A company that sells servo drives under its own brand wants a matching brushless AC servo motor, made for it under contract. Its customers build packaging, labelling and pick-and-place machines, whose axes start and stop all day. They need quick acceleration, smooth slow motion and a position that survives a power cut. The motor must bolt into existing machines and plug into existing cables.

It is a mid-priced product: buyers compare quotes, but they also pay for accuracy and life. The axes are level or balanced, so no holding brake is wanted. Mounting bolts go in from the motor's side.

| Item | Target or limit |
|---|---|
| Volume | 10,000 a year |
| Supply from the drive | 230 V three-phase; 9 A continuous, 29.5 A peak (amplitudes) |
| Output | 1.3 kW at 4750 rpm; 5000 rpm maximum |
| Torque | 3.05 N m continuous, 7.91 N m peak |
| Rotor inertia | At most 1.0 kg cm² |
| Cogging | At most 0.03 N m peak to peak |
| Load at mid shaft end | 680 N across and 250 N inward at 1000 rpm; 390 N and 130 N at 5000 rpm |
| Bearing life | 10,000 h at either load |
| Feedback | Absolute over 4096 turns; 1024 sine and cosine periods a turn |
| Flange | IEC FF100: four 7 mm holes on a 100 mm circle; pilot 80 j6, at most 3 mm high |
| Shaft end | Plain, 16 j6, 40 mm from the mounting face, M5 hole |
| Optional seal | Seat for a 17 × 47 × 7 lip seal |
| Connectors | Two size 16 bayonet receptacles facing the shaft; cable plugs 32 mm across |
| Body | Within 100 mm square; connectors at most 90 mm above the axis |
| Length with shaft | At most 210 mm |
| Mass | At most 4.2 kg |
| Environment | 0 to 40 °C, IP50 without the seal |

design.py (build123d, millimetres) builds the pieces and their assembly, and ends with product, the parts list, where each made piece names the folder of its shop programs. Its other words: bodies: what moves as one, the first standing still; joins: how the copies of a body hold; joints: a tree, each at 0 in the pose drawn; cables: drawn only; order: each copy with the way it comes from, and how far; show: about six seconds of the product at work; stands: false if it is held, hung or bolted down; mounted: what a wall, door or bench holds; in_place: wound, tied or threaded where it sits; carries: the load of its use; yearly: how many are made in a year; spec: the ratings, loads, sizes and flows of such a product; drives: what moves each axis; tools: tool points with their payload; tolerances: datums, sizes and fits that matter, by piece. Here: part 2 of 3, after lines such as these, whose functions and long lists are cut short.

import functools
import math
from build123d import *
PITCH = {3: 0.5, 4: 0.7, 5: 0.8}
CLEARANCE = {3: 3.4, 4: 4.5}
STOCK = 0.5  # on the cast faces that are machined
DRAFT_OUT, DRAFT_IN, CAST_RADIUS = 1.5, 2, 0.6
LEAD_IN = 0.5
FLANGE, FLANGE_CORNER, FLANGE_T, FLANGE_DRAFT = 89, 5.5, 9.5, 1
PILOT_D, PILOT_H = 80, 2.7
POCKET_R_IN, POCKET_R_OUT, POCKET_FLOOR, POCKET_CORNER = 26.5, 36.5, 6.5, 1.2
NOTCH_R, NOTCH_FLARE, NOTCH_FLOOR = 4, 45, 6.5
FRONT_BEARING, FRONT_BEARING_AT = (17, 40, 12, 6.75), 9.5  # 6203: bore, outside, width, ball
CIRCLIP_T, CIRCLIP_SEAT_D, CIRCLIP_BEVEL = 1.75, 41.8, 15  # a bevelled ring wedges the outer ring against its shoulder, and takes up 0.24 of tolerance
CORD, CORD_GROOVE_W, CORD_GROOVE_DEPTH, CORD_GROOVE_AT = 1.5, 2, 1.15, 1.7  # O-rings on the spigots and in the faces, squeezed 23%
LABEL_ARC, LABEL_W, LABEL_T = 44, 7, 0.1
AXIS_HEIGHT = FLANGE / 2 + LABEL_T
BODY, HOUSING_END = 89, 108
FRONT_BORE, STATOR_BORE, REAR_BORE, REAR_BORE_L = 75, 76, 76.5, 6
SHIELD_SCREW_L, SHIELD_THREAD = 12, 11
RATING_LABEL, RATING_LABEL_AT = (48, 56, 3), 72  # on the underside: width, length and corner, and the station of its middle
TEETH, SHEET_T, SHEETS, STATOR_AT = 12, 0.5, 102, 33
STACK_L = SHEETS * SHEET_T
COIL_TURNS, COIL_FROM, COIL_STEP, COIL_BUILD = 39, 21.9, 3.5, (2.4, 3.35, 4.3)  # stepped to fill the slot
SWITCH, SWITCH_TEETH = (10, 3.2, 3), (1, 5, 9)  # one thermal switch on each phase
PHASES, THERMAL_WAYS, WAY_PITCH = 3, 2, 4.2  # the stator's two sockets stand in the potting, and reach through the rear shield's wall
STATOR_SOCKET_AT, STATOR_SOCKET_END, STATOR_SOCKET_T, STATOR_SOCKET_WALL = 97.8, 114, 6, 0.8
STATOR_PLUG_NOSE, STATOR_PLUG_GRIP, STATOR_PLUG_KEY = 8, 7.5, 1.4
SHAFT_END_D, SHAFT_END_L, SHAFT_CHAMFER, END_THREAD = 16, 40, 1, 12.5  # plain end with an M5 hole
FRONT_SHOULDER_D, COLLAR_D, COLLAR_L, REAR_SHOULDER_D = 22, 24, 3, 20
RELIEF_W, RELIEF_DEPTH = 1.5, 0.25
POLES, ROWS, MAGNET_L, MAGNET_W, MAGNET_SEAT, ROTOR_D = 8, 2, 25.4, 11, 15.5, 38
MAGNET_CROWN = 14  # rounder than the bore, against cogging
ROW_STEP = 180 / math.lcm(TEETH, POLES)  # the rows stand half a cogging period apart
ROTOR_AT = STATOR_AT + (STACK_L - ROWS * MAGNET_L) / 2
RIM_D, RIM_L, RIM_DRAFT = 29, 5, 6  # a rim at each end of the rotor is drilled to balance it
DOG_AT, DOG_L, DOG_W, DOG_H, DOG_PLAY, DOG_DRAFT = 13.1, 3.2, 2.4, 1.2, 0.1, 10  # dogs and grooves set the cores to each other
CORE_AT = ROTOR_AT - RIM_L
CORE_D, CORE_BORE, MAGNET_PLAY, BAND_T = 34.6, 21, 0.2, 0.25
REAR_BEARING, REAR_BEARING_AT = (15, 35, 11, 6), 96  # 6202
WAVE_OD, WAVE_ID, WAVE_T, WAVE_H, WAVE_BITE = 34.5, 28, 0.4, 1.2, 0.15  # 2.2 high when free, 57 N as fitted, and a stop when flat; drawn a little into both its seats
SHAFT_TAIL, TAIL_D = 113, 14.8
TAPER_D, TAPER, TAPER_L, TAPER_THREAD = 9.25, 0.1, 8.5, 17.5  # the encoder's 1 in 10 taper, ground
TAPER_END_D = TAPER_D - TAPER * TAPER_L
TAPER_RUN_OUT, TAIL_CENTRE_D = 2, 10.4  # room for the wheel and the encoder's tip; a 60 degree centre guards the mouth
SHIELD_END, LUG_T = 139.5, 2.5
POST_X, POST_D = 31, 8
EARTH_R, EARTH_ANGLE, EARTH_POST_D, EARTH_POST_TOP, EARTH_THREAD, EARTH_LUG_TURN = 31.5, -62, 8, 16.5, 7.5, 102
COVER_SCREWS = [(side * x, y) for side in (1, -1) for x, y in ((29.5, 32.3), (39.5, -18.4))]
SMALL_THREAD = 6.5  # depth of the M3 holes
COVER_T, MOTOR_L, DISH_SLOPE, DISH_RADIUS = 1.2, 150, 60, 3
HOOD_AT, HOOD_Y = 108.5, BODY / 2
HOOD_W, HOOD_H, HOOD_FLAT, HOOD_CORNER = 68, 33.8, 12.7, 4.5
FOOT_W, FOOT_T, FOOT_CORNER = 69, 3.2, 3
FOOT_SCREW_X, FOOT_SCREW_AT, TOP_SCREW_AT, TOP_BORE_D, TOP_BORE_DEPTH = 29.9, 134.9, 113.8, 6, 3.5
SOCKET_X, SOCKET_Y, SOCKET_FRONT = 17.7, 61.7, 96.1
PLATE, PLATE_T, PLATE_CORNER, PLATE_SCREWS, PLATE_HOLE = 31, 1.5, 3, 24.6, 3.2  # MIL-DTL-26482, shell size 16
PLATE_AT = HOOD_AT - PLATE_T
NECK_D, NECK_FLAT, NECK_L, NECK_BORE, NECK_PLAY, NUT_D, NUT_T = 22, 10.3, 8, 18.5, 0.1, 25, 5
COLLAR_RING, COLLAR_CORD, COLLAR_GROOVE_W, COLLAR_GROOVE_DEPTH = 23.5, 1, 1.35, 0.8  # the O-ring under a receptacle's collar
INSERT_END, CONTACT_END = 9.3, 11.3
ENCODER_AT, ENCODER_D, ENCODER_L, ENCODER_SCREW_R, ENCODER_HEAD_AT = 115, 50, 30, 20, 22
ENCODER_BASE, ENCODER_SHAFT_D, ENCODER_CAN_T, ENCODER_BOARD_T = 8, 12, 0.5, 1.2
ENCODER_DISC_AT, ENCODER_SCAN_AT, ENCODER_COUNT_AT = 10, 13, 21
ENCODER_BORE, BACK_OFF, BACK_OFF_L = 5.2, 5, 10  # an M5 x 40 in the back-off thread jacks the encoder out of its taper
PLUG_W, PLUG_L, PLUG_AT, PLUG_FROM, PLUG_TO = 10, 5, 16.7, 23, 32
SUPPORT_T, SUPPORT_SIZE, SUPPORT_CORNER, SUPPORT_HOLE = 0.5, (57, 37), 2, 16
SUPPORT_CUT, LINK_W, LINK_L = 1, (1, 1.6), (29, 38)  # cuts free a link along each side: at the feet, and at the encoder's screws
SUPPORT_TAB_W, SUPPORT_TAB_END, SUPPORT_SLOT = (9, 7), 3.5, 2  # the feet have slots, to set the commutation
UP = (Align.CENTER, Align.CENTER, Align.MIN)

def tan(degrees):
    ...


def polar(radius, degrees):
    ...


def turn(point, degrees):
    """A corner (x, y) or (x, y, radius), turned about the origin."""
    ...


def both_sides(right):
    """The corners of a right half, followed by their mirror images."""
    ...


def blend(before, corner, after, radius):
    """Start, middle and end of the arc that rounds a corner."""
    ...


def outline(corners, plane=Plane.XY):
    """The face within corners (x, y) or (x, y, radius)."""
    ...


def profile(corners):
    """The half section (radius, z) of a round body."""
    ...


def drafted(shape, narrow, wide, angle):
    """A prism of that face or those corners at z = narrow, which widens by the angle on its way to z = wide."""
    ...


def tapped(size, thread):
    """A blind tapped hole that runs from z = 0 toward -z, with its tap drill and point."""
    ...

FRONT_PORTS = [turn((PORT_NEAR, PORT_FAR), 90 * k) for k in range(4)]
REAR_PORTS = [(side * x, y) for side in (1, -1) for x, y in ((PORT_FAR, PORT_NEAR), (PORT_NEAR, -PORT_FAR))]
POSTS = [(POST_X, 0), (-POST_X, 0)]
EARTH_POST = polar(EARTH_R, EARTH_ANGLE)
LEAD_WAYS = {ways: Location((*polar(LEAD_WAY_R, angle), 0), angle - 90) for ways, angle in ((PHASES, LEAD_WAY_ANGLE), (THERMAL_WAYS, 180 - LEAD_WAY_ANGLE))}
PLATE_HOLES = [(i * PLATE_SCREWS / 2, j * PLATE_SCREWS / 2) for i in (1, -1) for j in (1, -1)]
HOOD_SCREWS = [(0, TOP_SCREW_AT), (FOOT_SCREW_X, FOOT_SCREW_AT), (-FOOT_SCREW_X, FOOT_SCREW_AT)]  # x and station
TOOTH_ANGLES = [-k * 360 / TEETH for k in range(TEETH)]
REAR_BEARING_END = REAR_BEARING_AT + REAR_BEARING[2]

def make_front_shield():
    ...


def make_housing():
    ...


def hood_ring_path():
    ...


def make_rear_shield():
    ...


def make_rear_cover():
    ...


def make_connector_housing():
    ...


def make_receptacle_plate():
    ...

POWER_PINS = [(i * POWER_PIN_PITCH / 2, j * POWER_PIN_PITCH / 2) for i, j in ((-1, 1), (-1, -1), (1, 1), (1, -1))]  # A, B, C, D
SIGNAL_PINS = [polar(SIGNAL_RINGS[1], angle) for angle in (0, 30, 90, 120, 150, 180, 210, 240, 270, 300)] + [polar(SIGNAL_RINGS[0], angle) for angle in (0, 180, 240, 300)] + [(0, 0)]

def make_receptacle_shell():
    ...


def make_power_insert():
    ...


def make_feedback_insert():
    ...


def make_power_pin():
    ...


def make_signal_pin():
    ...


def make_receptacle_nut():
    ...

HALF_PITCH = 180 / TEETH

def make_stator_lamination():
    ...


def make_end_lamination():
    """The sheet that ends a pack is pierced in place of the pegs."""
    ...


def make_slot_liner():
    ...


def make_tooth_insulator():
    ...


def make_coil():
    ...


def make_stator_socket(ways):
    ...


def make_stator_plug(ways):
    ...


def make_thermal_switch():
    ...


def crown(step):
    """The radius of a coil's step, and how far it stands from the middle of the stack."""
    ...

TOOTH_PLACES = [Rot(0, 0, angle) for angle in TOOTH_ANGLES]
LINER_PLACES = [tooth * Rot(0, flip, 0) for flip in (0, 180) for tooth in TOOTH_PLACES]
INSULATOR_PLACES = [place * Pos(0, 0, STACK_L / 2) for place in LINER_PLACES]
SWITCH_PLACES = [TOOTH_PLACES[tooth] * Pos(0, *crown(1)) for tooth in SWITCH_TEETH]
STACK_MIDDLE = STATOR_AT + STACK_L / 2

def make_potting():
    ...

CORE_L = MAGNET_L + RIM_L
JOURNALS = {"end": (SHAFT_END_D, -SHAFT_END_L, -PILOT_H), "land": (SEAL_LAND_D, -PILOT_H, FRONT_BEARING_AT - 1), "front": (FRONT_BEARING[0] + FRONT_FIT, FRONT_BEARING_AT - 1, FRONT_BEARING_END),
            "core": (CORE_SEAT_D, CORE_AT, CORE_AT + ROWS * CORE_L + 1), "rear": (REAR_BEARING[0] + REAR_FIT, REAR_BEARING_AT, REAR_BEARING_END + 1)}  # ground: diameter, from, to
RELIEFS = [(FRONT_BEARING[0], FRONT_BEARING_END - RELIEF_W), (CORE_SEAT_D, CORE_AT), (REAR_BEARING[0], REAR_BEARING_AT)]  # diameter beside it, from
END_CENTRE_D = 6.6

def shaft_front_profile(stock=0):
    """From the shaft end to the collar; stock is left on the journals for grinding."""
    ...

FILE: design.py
def shaft_rear_profile(stock=0):
    """From the tail to the collar."""
    seat, core = (JOURNALS[name][0] / 2 + stock for name in ("rear", "core"))
    tail, shoulder = TAIL_D / 2, REAR_SHOULDER_D / 2
    return [(tail - LEAD_IN, SHAFT_TAIL), (tail, SHAFT_TAIL - LEAD_IN), (tail, JOURNALS["rear"][2] + 1), (seat, JOURNALS["rear"][2]), (seat, REAR_BEARING_AT), (shoulder, REAR_BEARING_AT),
            (shoulder, JOURNALS["core"][2] + 2), (core, JOURNALS["core"][2]), (core, CORE_AT), (COLLAR_D / 2, CORE_AT)]


def taper_profile():
    """The encoder's seat, from the tail to where it runs out."""
    centre = (TAIL_CENTRE_D - TAPER_D) / (2 * tan(30) - TAPER)
    return [(TAIL_CENTRE_D / 2, SHAFT_TAIL), ((TAPER_D - TAPER * centre) / 2, SHAFT_TAIL - centre), (TAPER_END_D / 2, SHAFT_TAIL - TAPER_L)]


def make_shaft():
    tip, taper_floor = -SHAFT_END_L, SHAFT_TAIL - TAPER_L - TAPER_RUN_OUT
    with BuildPart() as shaft:
        revolve(profile([(0, tip), *shaft_front_profile(), *shaft_rear_profile()[-2::-1], (0, SHAFT_TAIL)]), Axis.Z)
        for diameter, start in RELIEFS:
            floor = diameter / 2 - RELIEF_DEPTH
            revolve(profile([(floor, start), (COLLAR_D, start), (COLLAR_D, start + RELIEF_W), (floor, start + RELIEF_W)]), Axis.Z, mode=Mode.SUBTRACT)
        with Locations(Location((0, 0, tip), (180, 0, 0))):
            add(tapped(5, END_THREAD), mode=Mode.SUBTRACT)
        revolve(profile([(0, tip), (END_CENTRE_D / 2, tip), (0, tip + END_CENTRE_D / 2 / tan(30))]), Axis.Z, mode=Mode.SUBTRACT)  # centre, DIN 332 form D
        revolve(profile([(0, SHAFT_TAIL), *taper_profile(), (TAPER_END_D / 2, taper_floor), (0, taper_floor)]), Axis.Z, mode=Mode.SUBTRACT)
        with Locations((0, 0, SHAFT_TAIL)):
            add(tapped(4, TAPER_THREAD), mode=Mode.SUBTRACT)
    return shaft.part


def core_face():
    """A rotor core's outline: eight flat seats between ribs."""
    with BuildSketch() as flat:
        Circle(CORE_D / 2)
        with PolarLocations(MAGNET_SEAT, POLES):
            RectangleRounded(5, MAGNET_W + MAGNET_PLAY, 0.3, align=(Align.MIN, Align.CENTER), mode=Mode.SUBTRACT)
    return flat.sketch.face()


def core_bore_profile(stock=0):
    bore, mouth = CORE_BORE / 2 - stock, CORE_BORE / 2 + LEAD_IN
    near = [(mouth, 0), (CORE_BORE / 2, LEAD_IN), *[(bore, LEAD_IN)] * bool(stock)]
    return near + [(radius, CORE_L - z) for radius, z in reversed(near)]


def core_body():
    """z = 0 is the face on which the two cores meet. Its dogs stand half the rows' step off the seats, so the cores mate in that step only."""
    dog, groove, flank = DOG_W / 2, (DOG_W + DOG_PLAY) / 2, (DOG_H + 2 * DOG_PLAY) * tan(DOG_DRAFT)
    with BuildPart() as body:
        extrude(core_face(), MAGNET_L)
        with Locations((0, 0, MAGNET_L)):
            Cone(RIM_D / 2, RIM_D / 2 - RIM_L * tan(RIM_DRAFT), RIM_L, align=UP)
        with PolarLocations(DOG_AT, 2, ROW_STEP / 2):
            add(drafted(both_sides([(DOG_L / 2, -dog, 0.8), (DOG_L / 2, dog, 0.8)]), 0, -DOG_H, -DOG_DRAFT))
        across = Plane.XZ.rotated((0, 0, ROW_STEP / 2))
        extrude(outline(both_sides([(groove, 0), (groove - flank, DOG_H + 2 * DOG_PLAY)]), across), CORE_D, both=True, mode=Mode.SUBTRACT)
    return body.part


def make_rotor_core():
    with BuildPart() as core:
        add(core_body())
        revolve(profile([(0, 0), *core_bore_profile(), (0, CORE_L)]), Axis.Z, mode=Mode.SUBTRACT)
    return core.part


def make_magnet():
    with BuildPart() as magnet:
        with BuildSketch() as flat:
            with Locations((ROTOR_D / 2 - MAGNET_CROWN, 0)):
                Circle(MAGNET_CROWN)
            with Locations((MAGNET_SEAT, 0)):
                Rectangle(ROTOR_D, MAGNET_W, align=(Align.MIN, Align.CENTER), mode=Mode.INTERSECT)
            fillet(flat.vertices(), 0.4)
        extrude(amount=MAGNET_L)
    return magnet.part


def make_magnet_band():
    with BuildPart() as band:
        Cylinder(ROTOR_D / 2 + BAND_T, ROWS * MAGNET_L, align=UP)
        Hole(ROTOR_D / 2)
    return band.part


# ================================================================ encoder: z = 0 is the face of its two screw pads
ENCODER_SCREWS = [(0, ENCODER_SCREW_R), (0, -ENCODER_SCREW_R)]
ENCODER_PAD, ENCODER_RIM = 0.7, 3
ENCODER_TIP = SHAFT_TAIL - TAPER_L - ENCODER_AT
ENCODER_INSIDE = ENCODER_D / 2 - ENCODER_CAN_T
ENCODER_POSTS = [polar(21, angle) for angle in (30, 150, 270)]


def make_encoder_body():
    with BuildPart() as body:
        revolve(profile([(ENCODER_SHAFT_D / 2 + 0.05, ENCODER_PAD), (ENCODER_D / 2, ENCODER_PAD), (ENCODER_D / 2, ENCODER_RIM), (ENCODER_INSIDE, ENCODER_RIM),
                         (ENCODER_INSIDE, ENCODER_BASE), (ENCODER_SHAFT_D / 2 + 0.05, ENCODER_BASE)]), Axis.Z)
        with Locations(*ENCODER_SCREWS):
            Cylinder(3.5, ENCODER_PAD, align=UP)
            Cylinder(1.5, SMALL_THREAD + 0.5, align=UP, mode=Mode.SUBTRACT)
        with Locations(*[(x, y, ENCODER_BASE) for x, y in ENCODER_POSTS]):
            Cylinder(2, ENCODER_SCAN_AT - ENCODER_BASE, align=UP)
            Cylinder(1.2, ENCODER_COUNT_AT + ENCODER_BOARD_T - ENCODER_BASE, align=UP)
    return body.part


def make_encoder_can():
    outer, inner, dish = ENCODER_D / 2, ENCODER_INSIDE, ENCODER_L - 5
    with BuildPart() as can:
        revolve(profile([(outer, ENCODER_RIM), (outer, ENCODER_L, 2), (12, ENCODER_L), (5, dish), (5, dish - ENCODER_CAN_T), (12.2, ENCODER_L - ENCODER_CAN_T),
                         (inner, ENCODER_L - ENCODER_CAN_T, 1.5), (inner, ENCODER_RIM)]), Axis.Z)
        with Locations((0, outer, PLUG_AT)):
            Box(PLUG_W + 3, 6, PLUG_L + 1, mode=Mode.SUBTRACT)
    return can.part


def make_encoder_shaft():
    mouth, bore, journal = SHAFT_TAIL - ENCODER_AT, ENCODER_BORE / 2, ENCODER_SHAFT_D / 2
    thread = [(bore, ENCODER_TIP + BACK_OFF_L), (BACK_OFF / 2, ENCODER_TIP + BACK_OFF_L), (BACK_OFF / 2, ENCODER_TIP)]
    with BuildPart() as shaft:
        revolve(profile([*thread, (TAPER_END_D / 2, ENCODER_TIP), ((TAPER_D + TAPER) / 2, mouth + 1), (journal + 1, mouth + 1), (journal + 1, ENCODER_PAD - 0.05), (journal, ENCODER_PAD - 0.05),
                         (journal, ENCODER_BASE + 0.05), (journal + 2, ENCODER_BASE + 0.05), (journal + 2, ENCODER_DISC_AT), (4.5, ENCODER_DISC_AT), (4.5, ENCODER_HEAD_AT), (bore, ENCODER_HEAD_AT)]), Axis.Z)
    return shaft.part


def make_encoder_code_disc():
    with BuildPart() as disc:
        Cylinder(18, 1, align=UP)
        Hole(4.5)
    return disc.part


def encoder_board(parts):
    """A round board with its larger parts: (radius, angle, length, width, height, side)."""
    with BuildPart() as board:
        Cylinder(ENCODER_INSIDE - 1, ENCODER_BOARD_T, align=UP)
        Hole(5.5)
        with Locations(*ENCODER_POSTS):
            Hole(1.2)
        for radius, angle, length, width, height, side in parts:
            with Locations(Location((*polar(radius, angle), ENCODER_BOARD_T if side > 0 else -height), angle)):
                Box(length, width, height, align=UP)
    return board.part


def make_encoder_scanning_board():
    return encoder_board([(14, 270, 6, 8, 1.4, -1), (14, 0, 9, 9, 1.4, 1), (14, 180, 5, 6, 1.5, 1), (14, 235, 4, 5, 1.5, 1), (14, 305, 4, 5, 1.5, 1)])


def make_encoder_turn_counter():
    return encoder_board([(13.5, angle, 11, 11, 4, -1) for angle in (0, 180, 270)])


def make_encoder_socket():
    with BuildPart() as socket:
        with Locations((0, PLUG_FROM, PLUG_AT)):
            Box(PLUG_W + 2, 10, PLUG_L)
        with Locations((0, PLUG_FROM + 3, PLUG_AT)):
            Box(PLUG_W, 6, PLUG_L - 2, mode=Mode.SUBTRACT)
        with Locations((2, PLUG_FROM + 3, PLUG_AT + PLUG_L / 2 - 1)):
            Box(1.6, 6, 1.2, mode=Mode.SUBTRACT)  # keyway
    return socket.part


def make_encoder_plug():
    with BuildPart() as plug:
        with Locations((0, PLUG_FROM + 2.5, PLUG_AT)):
            Box(PLUG_W, 5, PLUG_L - 2)
        with Locations((2, PLUG_FROM + 2.5, PLUG_AT + PLUG_L / 2 - 1)):
            Box(1.4, 5, 1)  # key
        with Locations((0, (PLUG_FROM + 5 + PLUG_TO) / 2, PLUG_AT)):
            Box(PLUG_W + 2, PLUG_TO - PLUG_FROM - 5, PLUG_L)
    return plug.part


def support_corners():
    """The plate with its four tabs."""
    (x, y), foot, pad = (size / 2 for size in SUPPORT_SIZE), POST_X + SUPPORT_TAB_END, ENCODER_SCREW_R + SUPPORT_TAB_END
    foot_w, pad_w = (width / 2 for width in SUPPORT_TAB_W)
    upper = [(foot, foot_w, SUPPORT_CORNER), (x, foot_w, 1), (x, y, SUPPORT_CORNER), (pad_w, y, 1), (pad_w, pad, SUPPORT_CORNER)]
    return both_sides([(x, -y, r) for x, y, r in reversed(upper)] + upper)


def support_slots():
    """Width and the centres of both ends: the cuts beside the links, and the slots in the feet."""
    x, y = (size / 2 - link - SUPPORT_CUT / 2 for size, link in zip(SUPPORT_SIZE, LINK_W))
    along_y, along_x = (length / 2 for length in LINK_L)
    return [slot for side in (1, -1) for slot in ((SUPPORT_CUT, (side * x, -along_y), (side * x, along_y)), (SUPPORT_CUT, (-along_x, side * y), (along_x, side * y)),
                                                  (CLEARANCE[3], (side * POST_X, -SUPPORT_SLOT / 2), (side * POST_X, SUPPORT_SLOT / 2)))]


def make_torque_support():
    with BuildPart() as support:
        with BuildSketch():
            add(outline(support_corners()))
            Circle(SUPPORT_HOLE / 2, mode=Mode.SUBTRACT)
            with Locations(*ENCODER_SCREWS):
                Circle(PLATE_HOLE / 2, mode=Mode.SUBTRACT)
            for width, start, end in support_slots():
                SlotCenterPoint((Vector(start) + Vector(end)) / 2, end, width, mode=Mode.SUBTRACT)
        extrude(amount=SUPPORT_T)
    return support.part


# ================================================================ standard parts
RACE_DEPTH, RACE_PLAY, SEAL_T, SEAL_SUNK = 0.2, 0.02, 0.8, 0.4  # the races' depth is in ball diameters


def bearing_inner(bore, outside, width, ball):
    pitch = (bore + outside) / 4
    land = pitch - (0.5 - RACE_DEPTH) * ball
    with BuildPart() as inner:
        revolve(profile([(bore / 2, 0, 0.5), (land, 0), (land, width), (bore / 2, width, 0.5)]), Axis.Z)
        with Locations((0, 0, width / 2)):
            Torus(pitch, ball / 2 + RACE_PLAY, mode=Mode.SUBTRACT)
    return inner.part


def bearing_outer(bore, outside, width, ball):
    pitch = (bore + outside) / 4
    lip, land, rim = pitch - (0.5 - RACE_DEPTH) * ball + 0.1, pitch + (0.5 - RACE_DEPTH) * ball, outside / 2 - 2.7
    side = [(land, SEAL_SUNK + SEAL_T), (lip, SEAL_SUNK + SEAL_T), (lip, SEAL_SUNK), (rim, SEAL_SUNK), (rim, 0), (outside / 2, 0, 0.6)]
    with BuildPart() as outer:
        revolve(profile(side + [(r, width - z, *rest) for r, z, *rest in reversed(side)]), Axis.Z)
        with Locations((0, 0, width / 2)):
            Torus(pitch, ball / 2)
    return outer.part


CIRCLIP_LUG, CIRCLIP_B, CIRCLIP_HOLE, CIRCLIP_GAP, CIRCLIP_ANGLE = 5.8, 3.9, 2.5, 7, -18


def make_circlip():
    outer, bore = CIRCLIP_SEAT_D / 2, FRONT_BEARING[1] / 2
    reach, across = outer - CIRCLIP_LUG + CIRCLIP_HOLE, CIRCLIP_GAP / 2 + CIRCLIP_HOLE
    swing = math.asin(across / reach)
    with BuildPart() as ring:
        with BuildSketch() as flat:
            Circle(outer + CIRCLIP_B)
            with Locations((0, -0.2 * CIRCLIP_B)):
                Circle(outer - 0.8 * CIRCLIP_B, mode=Mode.SUBTRACT)
            with Locations(Location((0, 0, 0), (0, 0, math.degrees(swing)))):
                with Locations((-CIRCLIP_GAP / 4, -outer)):
                    Rectangle(2 * CIRCLIP_HOLE + CIRCLIP_GAP / 2, 2 * CIRCLIP_LUG)
            mirror(about=Plane.YZ)
            Circle(outer, mode=Mode.INTERSECT)
            Rectangle(CIRCLIP_GAP, 2 * outer, align=(Align.CENTER, Align.MAX), mode=Mode.SUBTRACT)
            fillet(flat.vertices(), 0.2 * CIRCLIP_B)
            with Locations(*[(side * across, -reach * math.cos(swing)) for side in (-1, 1)]):
                Circle(CIRCLIP_HOLE / 2, mode=Mode.SUBTRACT)
        extrude(amount=CIRCLIP_T)
        revolve(profile([(bore, 0), (bore + CIRCLIP_B, 0), (bore + CIRCLIP_B, CIRCLIP_B * tan(CIRCLIP_BEVEL))]), Axis.Z, mode=Mode.SUBTRACT)
    return ring.part


def make_wave_spring():
    wave = (WAVE_H - WAVE_T) / 2 + WAVE_BITE
    rims = [Edge.make_spline([(*polar(d / 2, angle), wave + polar(wave, 3 * angle)[0]) for angle in range(0, 360, 10)], periodic=True) for d in (WAVE_ID, WAVE_OD)]
    with BuildPart() as spring:
        extrude(Face.make_surface_from_curves(*rims), WAVE_T, dir=(0, 0, 1))
    return spring.part


def o_ring_bore(bore):
    """The next stock size under the groove's floor."""
    return math.floor(bore - 2 * CORD_GROOVE_DEPTH)


def o_ring(bore, cord):
    with BuildPart() as ring:
        Torus((bore + cord) / 2, cord / 2)
    return ring.part


def make_hood_ring():
    """An O-ring as it lies in the groove round the window."""
    path = hood_ring_path()
    with BuildPart() as ring:
        with BuildSketch(Plane(origin=path @ 0, z_dir=path % 0)):
            Circle(CORD / 2)
        sweep(path=path)
    return ring.part


COVER_RING, PLATE_RING, HOOD_RING_BORE = 78, 26.5, 51
WASHER_ID, WASHER_OD, WASHER_T = 4.6, 7.6, 0.9


def make_lock_washer():
    with BuildPart() as washer:
        Cylinder(WASHER_OD / 2, WASHER_T, align=UP)
        Hole(WASHER_ID / 2)
        with Locations(Location((WASHER_OD / 2, 0, WASHER_T / 2), (30, 0, 0))):
            Box(WASHER_OD / 2, 0.3, 4 * WASHER_T, mode=Mode.SUBTRACT)
    return washer.part


LUG_W, LUG_PALM, LUG_REACH, LUG_TUBE, LUG_BORE, LUG_BARREL = 8, 1.6, 14, 4.2, 2.6, 7


def make_earth_terminal():
    with BuildPart() as lug:
        with BuildSketch():
            Circle(LUG_W / 2)
            with Locations((LUG_W / 4, 0)):
                Rectangle(LUG_W / 2 + 0.2, LUG_W)
            Circle(4.3 / 2, mode=Mode.SUBTRACT)
        extrude(amount=LUG_PALM)
        with BuildSketch(Plane.YZ.offset(LUG_W / 2)):
            with Locations((0, LUG_PALM / 2)):
                RectangleRounded(LUG_W, LUG_PALM, 0.2 * LUG_PALM)
        with BuildSketch(Plane.YZ.offset(LUG_REACH - LUG_BARREL)):
            with Locations((0, LUG_TUBE / 2)):
                RectangleRounded(LUG_TUBE, LUG_TUBE, LUG_TUBE / 2 - 0.02)
        loft()
        with BuildSketch(Plane.YZ.offset(LUG_REACH - LUG_BARREL)):
            with Locations((0, LUG_TUBE / 2)):
                Circle(LUG_TUBE / 2)
                Circle(LUG_BORE / 2, mode=Mode.SUBTRACT)
        extrude(amount=LUG_BARREL)
    return lug.part


def make_serial_label():
    start, end = -PILOT_H + 1, -PILOT_H + 1 + LABEL_W
    r0, r1 = (POCKET_R_OUT - (z + PILOT_H + STOCK) * tan(DRAFT_IN) for z in (start, end))
    with BuildPart() as label:
        revolve(profile([(r0, start), (r1, end), (r1 - LABEL_T, end), (r0 - LABEL_T, start)]), Axis.Z, LABEL_ARC)
    return label.part


def make_rating_label():
    with BuildPart() as label:
        with BuildSketch():
            RectangleRounded(*RATING_LABEL)
        extrude(amount=LABEL_T)
    return label.part


def screw(size, length, head, key, socket):
    """A screw with a hexagon socket; head is its half section from the bearing face up."""
    tip = 0.12 * size
    with BuildPart() as part:
        revolve(profile([(0, -length), (size / 2 - tip, -length), (size / 2, tip - length), (size / 2, 0), *head, (0, head[-1][1])]), Axis.Z)
        with BuildSketch(Plane.XY.offset(head[-1][1])):
            RegularPolygon(key / 2, 6, major_radius=False)
        extrude(amount=-socket, mode=Mode.SUBTRACT)
    return part.part


def cap_screw(size, length):
    radius, key = {3: (2.75, 2.5), 4: (3.5, 3)}[size]
    return screw(size, length, [(radius, 0), (radius, 0.9 * size), (radius - 0.1 * size, size)], key, 0.55 * size)


def button_screw(size, length):
    head = [(0.95, 0), (0.95, 0.083), (0.8, 0.36, 0.65), (0.42, 0.55)]  # in diameters
    return screw(size, length, [tuple(size * v for v in corner) for corner in head], {3: 2, 4: 2.5}[size], 0.35 * size)


# ================================================================ places
MOTOR = Location(Plane(origin=(0, 0, AXIS_HEIGHT), x_dir=(-1, 0, 0), z_dir=(0, 1, 0)))
EARTH_AT = HOUSING_END + EARTH_POST_TOP
HEAD_FORWARD, HEAD_UP = Rot(180, 0, 0), Rot(-90, 0, 0)
POWER, FEEDBACK = SOCKET_X, -SOCKET_X
CORD_MIDDLE = CORD_GROOVE_AT + CORD_GROOVE_W / 2
ROW_PLACES = [Rot(0, 0, 90 + ROW_STEP) * HEAD_FORWARD, Rot(0, 0, 0)]  # about the middle of the stack: the cores stand face to face


def at(station, x=0, y=0, angle=0):
    return MOTOR * Location((x, y, station), angle)


def point(x, y, station):
    return [round(v, 3) for v in at(station, x, y).position]


if __name__ == "__main__":
    lamination, liner, insulator, coil = make_stator_lamination(), make_slot_liner(), make_tooth_insulator(), make_coil()
    core, magnet, shell, nut = make_rotor_core(), make_magnet(), make_receptacle_shell(), make_receptacle_nut()
    plate, power_pin, signal_pin = make_receptacle_plate(), make_power_pin(), make_signal_pin()
    front_screw, rear_screw, short_screw, foot_screw = cap_screw(4, SHIELD_SCREW_L), button_screw(4, SHIELD_SCREW_L), button_screw(3, 6), button_screw(3, 8)
    end_lamination, switch = make_end_lamination(), make_thermal_switch()
    plate_ring, collar_ring = o_ring(PLATE_RING, CORD), o_ring(COLLAR_RING, COLLAR_CORD)
    stack = at(STACK_MIDDLE)
    assembly = Compound(children=[
        at(FLANGE_T) * make_housing(),  # Housing-1
        Pos(0, RATING_LABEL_AT, 0) * make_rating_label(),  # Rating label-1
        at(0) * make_front_shield(),  # Front shield-1
        at(FLANGE_T + CORD_MIDDLE) * o_ring(o_ring_bore(FRONT_BORE), CORD),  # Front O-ring-1
        at(0, angle=-90 - LABEL_ARC / 2) * make_serial_label(),  # Serial label-1
        *[at(NOTCH_FLOOR, x, y) * HEAD_FORWARD * front_screw for x, y in FRONT_PORTS],  # Front screw, thread lock
        *[at(STATOR_AT + k * SHEET_T, angle=angle) * lamination for angle in TOOTH_ANGLES for k in range(SHEETS - 1)],  # Stator lamination
        *[at(STATOR_AT + STACK_L - SHEET_T, angle=angle) * end_lamination for angle in TOOTH_ANGLES],  # End lamination
        *[stack * place * liner for place in LINER_PLACES],  # Slot liner
        *[stack * place * insulator for place in INSULATOR_PLACES],  # Tooth insulator
        *[stack * place * coil for place in TOOTH_PLACES],  # Stator coil
        *[stack * place * switch for place in SWITCH_PLACES],  # Thermal switch
        at(STATOR_SOCKET_AT) * LEAD_WAYS[PHASES] * make_stator_socket(PHASES),  # Phase socket-1
        at(STATOR_SOCKET_END) * LEAD_WAYS[PHASES] * make_stator_plug(PHASES),  # Phase plug-1
        at(STATOR_SOCKET_AT) * LEAD_WAYS[THERMAL_WAYS] * make_stator_socket(THERMAL_WAYS),  # Thermal socket-1
        at(STATOR_SOCKET_END) * LEAD_WAYS[THERMAL_WAYS] * make_stator_plug(THERMAL_WAYS),  # Thermal plug-1
        stack * make_potting(),  # Potting-1
        at(0) * make_shaft(),  # Shaft-1
        *[stack * row * core for row in ROW_PLACES],  # Rotor core
        *[stack * row * Rot(0, 0, k * 360 / POLES) * magnet for row in ROW_PLACES for k in range(POLES)],  # Rotor magnet
        at(ROTOR_AT) * make_magnet_band(),  # Magnet band-1
        at(FRONT_BEARING_AT) * bearing_inner(*FRONT_BEARING),  # Front bearing inner-1
        at(FRONT_BEARING_AT) * bearing_outer(*FRONT_BEARING),  # Front bearing outer-1
        at(FRONT_BEARING_AT - CIRCLIP_T, angle=CIRCLIP_ANGLE) * make_circlip(),  # Bore circlip-1
        at(REAR_BEARING_AT) * bearing_inner(*REAR_BEARING),  # Rear bearing inner-1
        at(REAR_BEARING_AT) * bearing_outer(*REAR_BEARING),  # Rear bearing outer-1
        at(REAR_BEARING_END - WAVE_BITE) * make_wave_spring(),  # Wave spring-1
        at(HOUSING_END) * make_rear_shield(),  # Rear shield-1
        at(HOUSING_END - CORD_MIDDLE) * o_ring(o_ring_bore(REAR_BORE), CORD),  # Rear O-ring-1
        *[at(HOUSING_END + LUG_T, x, y) * rear_screw for x, y in REAR_PORTS],  # Rear screw, thread lock
        at(EARTH_AT, *EARTH_POST, EARTH_ANGLE + EARTH_LUG_TURN) * make_earth_terminal(),  # Earth terminal-1
        at(EARTH_AT + LUG_PALM, *EARTH_POST) * make_lock_washer(),  # Earth washer-1
        at(EARTH_AT + LUG_PALM + WASHER_T, *EARTH_POST) * cap_screw(4, 8),  # Earth screw-1
        at(ENCODER_AT) * make_encoder_body(),  # Encoder body-1
        at(ENCODER_AT) * make_encoder_can(),  # Encoder can-1
        at(ENCODER_AT) * make_encoder_shaft(),  # Encoder shaft-1
        at(ENCODER_AT + ENCODER_DISC_AT) * make_encoder_code_disc(),  # Encoder code disc-1
        at(ENCODER_AT + ENCODER_SCAN_AT) * make_encoder_scanning_board(),  # Encoder scanning board-1
        at(ENCODER_AT + ENCODER_COUNT_AT) * make_encoder_turn_counter(),  # Encoder turn counter-1
        at(ENCODER_AT) * make_encoder_socket(),  # Encoder socket-1
        at(ENCODER_AT) * make_encoder_plug(),  # Encoder plug-1
        at(ENCODER_AT + ENCODER_HEAD_AT) * cap_screw(4, 40),  # Encoder screw, thread lock-1
        at(ENCODER_AT - SUPPORT_T) * make_torque_support(),  # Torque support-1
        *[at(ENCODER_AT - SUPPORT_T, x, y) * HEAD_FORWARD * short_screw for x, y in ENCODER_SCREWS],  # Support screw, thread lock
        *[at(ENCODER_AT, x, y) * short_screw for x, y in POSTS],  # Support screw, thread lock
        Pos(0, 0, AXIS_HEIGHT + HOOD_Y - CORD_GROOVE_DEPTH / 2) * make_hood_ring(),  # Connector O-ring-1
        Pos(0, HOOD_AT, AXIS_HEIGHT + HOOD_Y) * make_connector_housing(),  # Connector housing-1
        at(TOP_SCREW_AT, 0, HOOD_Y + HOOD_H - TOP_BORE_DEPTH) * HEAD_UP * cap_screw(3, 35),  # Top screw, thread lock-1
        *[at(station, x, HOOD_Y + FOOT_T) * HEAD_UP * foot_screw for x, station in HOOD_SCREWS[1:]],  # Foot screw, thread lock
        *[at(HOOD_AT + CORD_GROOVE_DEPTH / 2, x, SOCKET_Y) * plate_ring for x in (POWER, FEEDBACK)],  # Plate O-ring
        *[at(PLATE_AT, x, SOCKET_Y) * plate for x in (POWER, FEEDBACK)],  # Receptacle plate
        *[at(PLATE_AT, x + dx, SOCKET_Y + dy) * HEAD_FORWARD * short_screw for x in (POWER, FEEDBACK) for dx, dy in PLATE_HOLES],  # Plate screw, thread lock
        *[at(PLATE_AT + PLATE_T, x, SOCKET_Y) * nut for x in (POWER, FEEDBACK)],  # Receptacle nut
        *[at(PLATE_AT - COLLAR_GROOVE_DEPTH / 2, x, SOCKET_Y) * collar_ring for x in (POWER, FEEDBACK)],  # Receptacle O-ring
        at(PLATE_AT, POWER, SOCKET_Y) * shell,  # Power receptacle shell-1
        at(PLATE_AT, POWER, SOCKET_Y) * make_power_insert(),  # Power receptacle insert-1
        *[at(PLATE_AT, POWER + x, SOCKET_Y + y) * power_pin for x, y in POWER_PINS],  # Power pin
        at(PLATE_AT, FEEDBACK, SOCKET_Y) * shell,  # Feedback receptacle shell-1
        at(PLATE_AT, FEEDBACK, SOCKET_Y) * make_feedback_insert(),  # Feedback receptacle insert-1
        *[at(PLATE_AT, FEEDBACK + x, SOCKET_Y + y) * signal_pin for x, y in SIGNAL_PINS],  # Signal pin
        at(SHIELD_END - CORD_GROOVE_DEPTH / 2) * o_ring(COVER_RING, CORD),  # Cover O-ring-1
        at(SHIELD_END) * make_rear_cover(),  # Rear cover-1
        *[at(SHIELD_END + COVER_T, x, y) * short_screw for x, y in COVER_SCREWS],  # Cover screw, thread lock
    ])


# ================================================================ wiring
def wire(diameter, colour, corners):
    """A wire through corners (x, y, station), each rounded to a little over three diameters."""
    spots = [at(station, x, y).position for x, y, station in corners]
    ways = [(b - a).normalized() for a, b in zip(spots, spots[1:])]
    path = [(spots[0], ways[0])]
    for k in range(1, len(spots) - 1):
        start, middle, end = blend(spots[k - 1], spots[k], spots[k + 1], 3.1 * diameter)
        path += [(start, ways[k - 1]), (middle, (ways[k - 1] + ways[k]).normalized()), (end, ways[k])]
    path.append((spots[-1], ways[-1]))
    return {"d": diameter, "finish": colour, "through": [["stator", [round(v, 3) for v in spot], [round(v, 4) for v in way]] for spot, way in path]}


def coil_end(tooth, step):
    """Where a coil's wire leaves its rear crown: its start on the outer step, its finish on the inner."""
    radius, height = crown(step)
    return (*polar(radius, 90 + TOOTH_ANGLES[tooth]), STACK_MIDDLE + height)


def link(first, second, step):
    """The winding wire from the finish of one coil to another coil, over the end turns."""
    a, b, count = coil_end(first, 0), coil_end(second, step), 2 * (second - first)
    radii = [crown(0)[0] + (crown(step)[0] - crown(0)[0]) * k / count for k in range(count + 1)]
    return wire(COIL_WIRE, "copper", [a, *[(*polar(radius, 90 + TOOTH_ANGLES[first] - k * HALF_PITCH), LINK_AT) for k, radius in enumerate(radii)], b])

def to_pin(side, pin, drop):
    """The last stretch of a wire: up behind a contact at the station drop, and forward into it."""
    x, y = side + pin[0], SOCKET_Y + pin[1]
    return [(x, y, drop), (x, y, PLATE_AT + CONTACT_END)]


def contact(ways, k):
    """Where the kth contact of a stator socket and its plug lies."""
    return tuple((LEAD_WAYS[ways] * Pos((k - (ways - 1) / 2) * WAY_PITCH, 0)).position)[:2]


def phase_tail(phase):
    """The start of a phase's first coil, soldered to the stator's socket."""
    (x, y, station), way = coil_end(phase, 2), contact(PHASES, phase)
    rise = min(math.dist((x, y), way) / 2, 3.2 * COIL_WIRE)
    return wire(COIL_WIRE, "copper", [(*way, STATOR_SOCKET_AT), (*way, STATOR_SOCKET_AT - rise), (x, y, station + rise), (x, y, station)])


def phase_lead(phase):
    way, drop = contact(PHASES, PHASE_ORDER[phase]), DROPS[POWER_PINS[phase][1] > 0]
    return wire(LEAD_D, "black plastic", [(*way, PLUG_BACK), (*way, drop), *to_pin(POWER, POWER_PINS[phase], drop)][::-1])


def earth_lead():
    """It is longer than the phase leads, and runs round the encoder."""
    station = EARTH_AT + LUG_TUBE / 2
    barrel = [[a + b for a, b in zip(EARTH_POST, polar(along, EARTH_ANGLE + EARTH_LUG_TURN))] for along in (LUG_REACH - LUG_BARREL + 1, LUG_REACH + 4)]
    return wire(LEAD_D, "green plastic", [*[(x, y, station) for x, y in (*barrel, polar(EARTH_R + 2, 10), polar(EARTH_R + 2, 45))], *to_pin(POWER, POWER_PINS[3], station)][::-1])


def switch_link(k):
    """The kth wire of the loop from the thermal socket through the three switches and back."""
    radius, station = crown(1)[0], STACK_MIDDLE + crown(1)[1] + SWITCH[2] / 2
    teeth = [0, *SWITCH_TEETH, TEETH - 1]
    over_slots = [(*polar(radius / polar(1, HALF_PITCH)[0], 90 + TOOTH_ANGLES[tooth] - HALF_PITCH), station) for tooth in range(teeth[k], teeth[k + 1])]
    ends = []
    for switch, side in ((k - 1, 1), (k, -1)):
        if 0 <= switch < PHASES:
            ends.append([(*turn((side * SWITCH[0] / 2, radius), TOOTH_ANGLES[SWITCH_TEETH[switch]]), station)])
        else:
            ends.append([(*contact(THERMAL_WAYS, side > 0), z) for z in (STATOR_SOCKET_AT, station)][::side])
    return wire(SIGNAL_D, "white plastic", [*ends[0], *over_slots, *ends[1]])


def thermal_lead(k):
    way, drop = contact(THERMAL_WAYS, k), PLUG_BACK + 3.5
    return wire(SIGNAL_D, "white plastic", [(*way, PLUG_BACK), (*way, drop), *to_pin(FEEDBACK, SIGNAL_PINS[7 + k], drop)][::-1])


def encoder_lead(k, pin, colour):
    x, station = (1.5 - k % 4) * PLUG_W / 4, ENCODER_AT + PLUG_AT + (1 if k < 4 else -1)
    drop = station - 3
    return wire(SIGNAL_D, f"{colour} plastic", [(x, PLUG_TO, station), (x, PLUG_TO + 7, station), (FEEDBACK + pin[0], SOCKET_Y + pin[1] - 8, drop), *to_pin(FEEDBACK, pin, drop)])


COIL_WIRE, LEAD_D, SIGNAL_D = 0.9, 2.2, 1  # the leads have fluoropolymer insulation for 600 V and 200 C
LINK_AT, PLUG_BACK = STATOR_SOCKET_AT - 3, STATOR_SOCKET_END + STATOR_PLUG_GRIP
DROPS = (128.8, 132)  # the leads go this far back, so that their plug can be drawn out
PHASE_ORDER = (1, 0, 2)  # the plug's contacts for pins A, B, C: U, V, W turn the shaft clockwise, seen from its end (IEC 60034-8)
ENCODER_LEADS = zip([SIGNAL_PINS[k] for k in (1, 2, 3, 4, 0, 10, 11, 5)], ("white", "brown", "pink", "black", "grey", "green", "red", "blue"))


# ================================================================ product
def copies(name, count, first=1):
    return [f"{name}-{k}" for k in range(first, first + count)]


def made(folder, material, finish, **more):
    return {"folder": folder, "material": material, "finish": finish, **more}


def bought(name, material, finish, grams, **more):
    return {"bought": name, "material": material, "finish": finish, "grams": grams, **more}


def standard(name, finish="blackened steel"):
    return {"bought": name, "finish": finish}


def put(names, side=None, travel=0):
    return {"put": names, "from": side, "travel": travel} if side else {"put": names}


def wound_tooth(tooth):
    """A segment leaves the die as a counted, interlocked pack. It is insulated and wound by itself, and the liners' flaps are folded over the coil, before the ring is closed."""
    sheets = SEGMENTS[tooth]
    return {"group": f"tooth {tooth + 1}", "steps": [put(sheets[:1]), *[put([sheet], REAR, 1) for sheet in sheets[1:]], put(LINERS[tooth::TEETH], REAR, 60),
                                                     put([INSULATORS[tooth]], REAR, 10), put([INSULATORS[TEETH + tooth]], FRONT, 10), {"put": [COILS[tooth]], "in_place": "wound"}]}


def fit(diameter, z, size, position=None):
    """A round face about the axis with its band, ground or fine-turned; diameter 0 names the bore at that z."""
    return {"at": [diameter / 2, 0, z], "size": size, "ra": 0.8, **({"position": position} if position else {})}


def level(x, z, band):
    """A face across the axis, held to that band from the piece's seat."""
    return {"at": [x, 0, z], "place": band}


FRONT, REAR, ABOVE, BELOW = [0, -1, 0], [0, 1, 0], [0, 0, 1], [0, 0, -1]
BLACK = "#26272b paint"
ENCODER = "optical multi-turn absolute encoder, 1024 sin/cos periods, 4096 turns, 5 V, taper shaft 9.25 with M5 back-off thread"
POWER_RECEPTACLE = "bayonet receptacle, shell size 16, 4 power pins, 500 V 30 A"
FEEDBACK_RECEPTACLE = "bayonet receptacle, shell size 16, 19 ways, 5 A"
PHASE_CONNECTOR = "keyed connector, 3 ways, 4.2 mm pitch, 600 V, 13 A and 30 A peak, 180 C"
THERMAL_CONNECTOR = "keyed connector, 2 ways, 4.2 mm pitch, 600 V 5 A, 180 C"
NECK_THREAD = {"male": True, "d": NECK_D, "pitch": 1, "from": [0, 0, PLATE_T], "to": [0, 0, NECK_L]}
SEGMENTS = [[*copies("Stator lamination", SHEETS - 1, 1 + tooth * (SHEETS - 1)), f"End lamination-{tooth + 1}"] for tooth in range(TEETH)]
MAGNETS, COILS = copies("Rotor magnet", ROWS * POLES), copies("Stator coil", TEETH)
LINERS, INSULATORS = copies("Slot liner", 2 * TEETH), copies("Tooth insulator", 2 * TEETH)
SWITCHES, STATOR_SOCKETS = copies("Thermal switch", PHASES), ["Phase socket-1", "Thermal socket-1"]
ENCODER_PARTS = [f"Encoder {part}-1" for part in ("body", "can", "shaft", "code disc", "scanning board", "turn counter", "socket")]
POWER_PARTS = ["Power receptacle shell-1", "Power receptacle insert-1", *copies("Power pin", len(POWER_PINS))]
FEEDBACK_PARTS = ["Feedback receptacle shell-1", "Feedback receptacle insert-1", *copies("Signal pin", len(SIGNAL_PINS))]

product = {
    "name": "Brushless AC servo motor, 1.3 kW, with multi-turn encoder",
    "yearly": 10000,
    "pieces": {
        "Housing": made("housing", "aluminium 6061-T6", BLACK),  # the tightest shrink fit puts 235 MPa into the roots of its corners
        "Front shield": made("front_shield", "aluminium A380", "aluminium"),
        "Rear shield": made("rear_shield", "aluminium A380", BLACK),
        "Connector housing": made("connector_housing", "aluminium A380", BLACK),
        "Receptacle plate": made("receptacle_plate", "steel DC01", BLACK),
        "Rear cover": made("rear_cover", "steel DC01", BLACK),
        "Shaft": made("shaft", "steel C45", "bright steel"),
        "Rotor core": made("rotor_core", "sintered steel", "steel"),
        "Stator lamination": made("stator_lamination", "electrical steel M400-50A", "steel"),
        "End lamination": made("end_lamination", "electrical steel M400-50A", "steel"),
        "Tooth insulator": made("tooth_insulator", "PPS-GF40", "#d9cfae plastic"),
        "Slot liner": made("slot_liner", "card", "#e8dcb8 plastic"),
        "Torque support": made("torque_support", "stainless spring steel 301", "stainless steel"),
        "Stator coil": bought(f"enamelled copper winding wire {COIL_WIRE} mm, class H, {COIL_TURNS} turns", "copper", "copper", 30.5),  # only the wire is bought; it is wound here
        "Potting": bought("filled epoxy potting compound, class H", "epoxy", "#4a3b2a plastic", 110),
        "Thermal switch": bought("bimetal thermal switch, normally closed, 150 C, 250 V 2.5 A", "steel in a polyester sleeve", "white plastic", 1),
        "Rotor magnet": bought("neodymium bread-loaf magnet N38UH, 25.4 x 11 x 3.5, crown R14, supplied unmagnetised", "neodymium", "nickel", 6.6),
        "Magnet band": bought("glass-fibre banding tape with epoxy, 0.25 mm", "glass fibre and epoxy", "#c9b45a plastic", 3),  # only the tape is bought; it is wound and cured here
        "Front bearing inner": standard("BEARING 6203", "bright steel"),
        "Front bearing outer": standard("BEARING 6203"),
        "Rear bearing inner": standard("BEARING 6202", "bright steel"),
        "Rear bearing outer": standard("BEARING 6202"),
        "Bore circlip": bought("bevelled bore circlip 40 x 1.75, 15 degrees, groove 43.2", "spring steel", "blackened spring steel", 5, flexible=True),
        "Wave spring": bought("wave spring washer for bearing 6202, 34.5 x 28 x 0.4, free height 2.2", "spring steel", "bright steel", 1, flexible=True),
        "Front O-ring": {"bought": f"ORING {o_ring_bore(FRONT_BORE)}x{CORD}", "material": "rubber FKM", "finish": "black rubber"},
        "Rear O-ring": {"bought": f"ORING {o_ring_bore(REAR_BORE)}x{CORD}", "material": "rubber FKM", "finish": "black rubber"},
        "Receptacle O-ring": {"bought": f"ORING {COLLAR_RING}x{COLLAR_CORD}", "material": "rubber FKM", "finish": "black rubber"},
        "Cover O-ring": {"bought": f"ORING {COVER_RING}x{CORD}", "material": "rubber FKM", "finish": "black rubber"},
        "Plate O-ring": {"bought": f"ORING {PLATE_RING}x{CORD}", "material": "rubber FKM", "finish": "black rubber"},
        "Connector O-ring": bought(f"O-ring {HOOD_RING_BORE} x {CORD}, laid in a shaped groove", "rubber FKM", "black rubber", 0.55),
        "Phase socket": bought(f"socket of a {PHASE_CONNECTOR}", "PPS-GF40", "black plastic", 3),
        "Phase plug": bought(f"crimp plug of a {PHASE_CONNECTOR}", "PPS-GF40", "black plastic", 2.5),
        "Thermal socket": bought(f"socket of a {THERMAL_CONNECTOR}", "PPS-GF40", "white plastic", 2),
        "Thermal plug": bought(f"crimp plug of a {THERMAL_CONNECTOR}", "PPS-GF40", "white plastic", 1.5),
        "Rating label": bought("self-adhesive polyester label 56 x 48", "polyester", "white plastic", 0.4),
        "Serial label": bought("self-adhesive polyester label 28 x 7", "polyester", "white plastic", 0.03),
        "Encoder body": bought(ENCODER, "aluminium", "aluminium", 70, threads=[{"male": False, "d": 3, "pitch": PITCH[3], "from": [x, y, 0], "to": [x, y, SMALL_THREAD + 0.5]} for x, y in ENCODER_SCREWS]),
        "Encoder can": bought(ENCODER, "stainless steel", "stainless steel", 24),
        "Encoder shaft": bought(ENCODER, "stainless steel", "bright steel", 17),  # the M4 screw passes clear through its back-off thread
        "Encoder code disc": bought(ENCODER, "glass", "chrome", 2.4),
        "Encoder scanning board": bought(ENCODER, "glass-epoxy board", "green", 7),
        "Encoder turn counter": bought(ENCODER, "glass-epoxy board with gears and Hall sensors", "green", 12),
        "Encoder socket": bought(ENCODER, "PBT", "#2f6fd0 plastic", 1),
        "Encoder plug": bought("keyed crimp plug, 8 ways, 2.54 mm pitch", "PBT", "#2f6fd0 plastic", 1.5),
        "Power receptacle shell": bought(POWER_RECEPTACLE, "zinc, nickel-plated", "nickel", 17, threads=[NECK_THREAD]),
        "Power receptacle insert": bought(POWER_RECEPTACLE, "PA6-GF30 V0", "black plastic", 6.5),
        "Power pin": bought(POWER_RECEPTACLE, "brass, gold-plated", "gold", 1.2),
        "Feedback receptacle shell": bought(FEEDBACK_RECEPTACLE, "zinc, nickel-plated", "nickel", 17, threads=[NECK_THREAD]),
        "Feedback receptacle insert": bought(FEEDBACK_RECEPTACLE, "PA6-GF30 V0", "black plastic", 4),
        "Signal pin": bought(FEEDBACK_RECEPTACLE, "brass, gold-plated", "gold", 0.36),
        "Receptacle nut": bought("slotted ring nut M22 x 1", "brass, nickel-plated", "nickel", 4.5, threads=[{"male": False, "d": NECK_D, "pitch": 1, "from": [0, 0, 0], "to": [0, 0, NUT_T]}]),
        "Earth terminal": bought("bare ring terminal 2.5 mm2, M4", "copper, tinned", "tin", 1.2),
        # Every screw clamps metal to metal. All but the earth screw have a locking patch for 150 C; M4 is tightened to 2.5 N m, M3 to 1 N m on the cover and to 0.6 N m elsewhere
        "Front screw, thread lock": standard(f"ISO4762 M4x{SHIELD_SCREW_L}"),
        "Rear screw, thread lock": standard(f"ISO7380 M4x{SHIELD_SCREW_L}"),
        "Earth washer": bought("spring lock washer M4, DIN 127 B, 4.1 x 7.6 x 0.9", "zinc steel", "zinc steel", 0.19),
        "Earth screw": standard("ISO4762 M4x8", "zinc steel"),
        "Encoder screw, thread lock": standard("ISO4762 M4x40", "zinc steel"),
        "Top screw, thread lock": standard("ISO4762 M3x35"),
        "Foot screw, thread lock": standard("ISO7380 M3x8"),
        "Plate screw, thread lock": standard("ISO7380 M3x6"),
        "Support screw, thread lock": standard("ISO7380 M3x6"),
        "Cover screw, thread lock": standard("ISO7380 M3x6"),
    },
    "bodies": {
        "stator": ["Housing-1"],
        "rotor": ["Shaft-1", *copies("Rotor core", ROWS), *MAGNETS, "Magnet band-1", "Front bearing inner-1", "Rear bearing inner-1", "Encoder shaft-1", "Encoder code disc-1", "Encoder screw, thread lock-1"],
    },
    "joins": [
        *[[a, b, "crimp"] for segment in SEGMENTS for a, b in zip(segment, segment[1:])],  # each sheet's pegs are clinched into the next
        *[[SEGMENTS[tooth - 1][k], SEGMENTS[tooth][k], "weld"] for tooth in range(TEETH) for k in (0, -1)],
        [SEGMENTS[0][SHEETS // 2], "Housing-1", "press"],
        *[[part, "Potting-1", "glue"] for part in ("Housing-1", *SWITCHES, *STATOR_SOCKETS, *COILS, *LINERS, *INSULATORS, *[segment[k] for segment in SEGMENTS for k in (0, -1)])],
        *[[core, "Shaft-1", "press"] for core in copies("Rotor core", ROWS)],
        *[[magnet, f"Rotor core-{k // POLES + 1}", "glue"] for k, magnet in enumerate(MAGNETS)],
        *[[magnet, "Magnet band-1", "glue"] for magnet in MAGNETS],
        ["Front bearing inner-1", "Shaft-1", "press"],  # with retaining compound, which takes 3 kN hot against the rated push of 250 N
        ["Rear bearing inner-1", "Shaft-1", "press"],
        ["Bore circlip-1", "Front shield-1", "snap"],  # it springs out against the groove's bevel
        ["Serial label-1", "Front shield-1", "glue"],
        ["Rating label-1", "Housing-1", "glue"],
        *[[f"{name} plug-1", f"{name} socket-1", "press"] for name in ("Encoder", "Phase", "Thermal")],  # held by their contacts' springs and a friction latch
    ],
    "joints": [{"name": "shaft", "type": "hinge", "on": "stator", "moves": "rotor", "at": point(0, 0, 0), "axis": FRONT}],
    "drives": [{"joint": "shaft", "by": [SEGMENTS[-3][SHEETS // 4], MAGNETS[0]], "rated": 3.05, "peak": 7.91, "speed": 5000 * 6, "brake": False}],
    "tools": [{"on": "Shaft-1", "at": point(0, 0, -SHAFT_END_L / 2), "payload_kg": 39}],
    # Supply, all from the outside drive, which also limits the current and cuts the torque at a stop:
    #   230 V three-phase, 9 A continuous and 29.5 A peak: power pins A, B, C (U, V, W) - black leads, 1.5 mm2 - phase plug and socket - coils 2, 1, 3; four coils a phase in series, star point at coils 10, 11, 12
    #   earth: power pin D - green lead, 1.5 mm2 - ring terminal on the rear shield's bare post; every other outer piece is screwed to the next on bare metal faces, with its seal sunk in a groove
    #   5 V, 0.15 A, with the sine, cosine and data pairs: feedback pins - eight wires, of which the green one carries data - encoder plug; it counts up clockwise, seen from the shaft end
    #   thermal switches, read by the drive's 24 V input: feedback pins R, S - two white wires - thermal plug and socket - one switch on each phase, in series
    "cables": [
        *[phase_lead(phase) for phase in range(PHASES)],
        *[phase_tail(phase) for phase in range(PHASES)],
        *[link(tooth, tooth + 3, 2) for tooth in range(TEETH - 3)],
        *[link(tooth, tooth + 1, 0) for tooth in (TEETH - 3, TEETH - 2)],
        earth_lead(),
        *[thermal_lead(k) for k in range(THERMAL_WAYS)],
        *[switch_link(k) for k in range(PHASES + 1)],
        *[encoder_lead(k, pin, colour) for k, (pin, colour) in enumerate(ENCODER_LEADS)],
    ],
    "order": [
        put(["Housing-1"]),
        {"group": "wound stator", "steps": [
            *[step for tooth in range(TEETH) for step in (wound_tooth(tooth), put([f"@tooth {tooth + 1}"], REAR if tooth else None, 70))],
            put(SWITCHES, REAR, 10),
        ]},  # the ring is closed on a ground mandrel, welded and gauged
        put(["@wound stator"], REAR, 90),  # into the housing at 190 C; the mandrel is keyed in the slots' mouths and keeps the first tooth up
        put(STATOR_SOCKETS, REAR, 20),  # the potting's core holds them, pinned to the housing's screw holes
        {"put": ["Potting-1"], "in_place": "poured"},
        {"group": "front end", "steps": [put(["Front shield-1"]), put(["Front bearing inner-1", "Front bearing outer-1"], FRONT, 30), put(["Bore circlip-1"], FRONT, 20),
                                         put(["Front O-ring-1"], REAR, 20), put(["Serial label-1"], FRONT, 12)]},
        put(["@front end"], FRONT, 30),
        put(copies("Front screw, thread lock", 4), FRONT, 25),
        {"group": "rotor", "steps": [
            put(["Shaft-1"]),
            {"group": "cores", "steps": [put(["Rotor core-1"]), put(["Rotor core-2"], REAR, 5)]},
            put(["@cores"], REAR, 90),
            put(MAGNETS[:POLES], FRONT, 30),
            put(MAGNETS[POLES:], REAR, 30),
            {"put": ["Magnet band-1"], "in_place": "wound"},  # the rotor is then balanced to G2.5 by drilling both rims, and magnetised in a stepped fixture, north and south in turn
            put(["Rear bearing inner-1", "Rear bearing outer-1"], REAR, 25),
        ]},
        put(["@rotor"], REAR, 155),  # between centres, against the magnets' pull; its end is in the front bearing before they reach the iron, and a sleeve backs the inner ring while it is pressed home
        {"group": "rear end", "steps": [put(["Rear shield-1"]), put(["Rear O-ring-1"], FRONT, 20), put(["Wave spring-1"], FRONT, 20)]},  # grease keeps the spring in its seat
        put(["@rear end"], REAR, 30),
        put(copies("Rear screw, thread lock", 4), REAR, 45),
        {"group": "connectors", "steps": [  # wired and tested aside, with the three plugs and the earth terminal on their leads
            put(["Connector housing-1"]),
            put(copies("Plate O-ring", 2), FRONT, 10),
            *[step for k, parts in ((1, POWER_PARTS), (2, FEEDBACK_PARTS)) for step in (
                {"group": f"receptacle {k}", "steps": [put(parts), *[put([f"Receptacle {part}-{k}"], REAR, 15) for part in ("O-ring", "plate", "nut")]]},
                put([f"@receptacle {k}"], FRONT, 20))],
            put(copies("Plate screw, thread lock", 8), FRONT, 25),
        ]},
        put(["Connector O-ring-1"], ABOVE, 10),
        put(["@connectors"], ABOVE, 20),
        put(["Top screw, thread lock-1", *copies("Foot screw, thread lock", 2)], ABOVE, 45),
        put(["Phase plug-1", "Thermal plug-1"], REAR, 35),
        {"group": "encoder", "steps": [put(ENCODER_PARTS), put(["Torque support-1"], FRONT, 25), put(copies("Support screw, thread lock", 2), FRONT, 20)]},
        put(["@encoder"], REAR, 40),
        put(["Encoder screw, thread lock-1"], REAR, 50),
        put(copies("Support screw, thread lock", 2, 3), REAR, 35),
        {"put": ["Encoder plug-1"], "path": [[0, 0, 5.1], [0, 20, 0]]},
        put(["Earth terminal-1"], REAR, 20),
        put(["Earth washer-1"], REAR, 20),
        put(["Earth screw-1"], REAR, 25),
        put(["Cover O-ring-1"], REAR, 15),
        put(["Rear cover-1"], REAR, 15),
        put(copies("Cover screw, thread lock", 4), REAR, 20),
        put(["Rating label-1"], BELOW, 5),
    ],
    "show": [{"move": {"shaft": 90}, "seconds": 1}, {"move": {"shaft": -90}, "seconds": 1}, {"move": {"shaft": 1440}, "seconds": 3, "steady": True}, {"move": {"shaft": 1080}, "seconds": 1}],
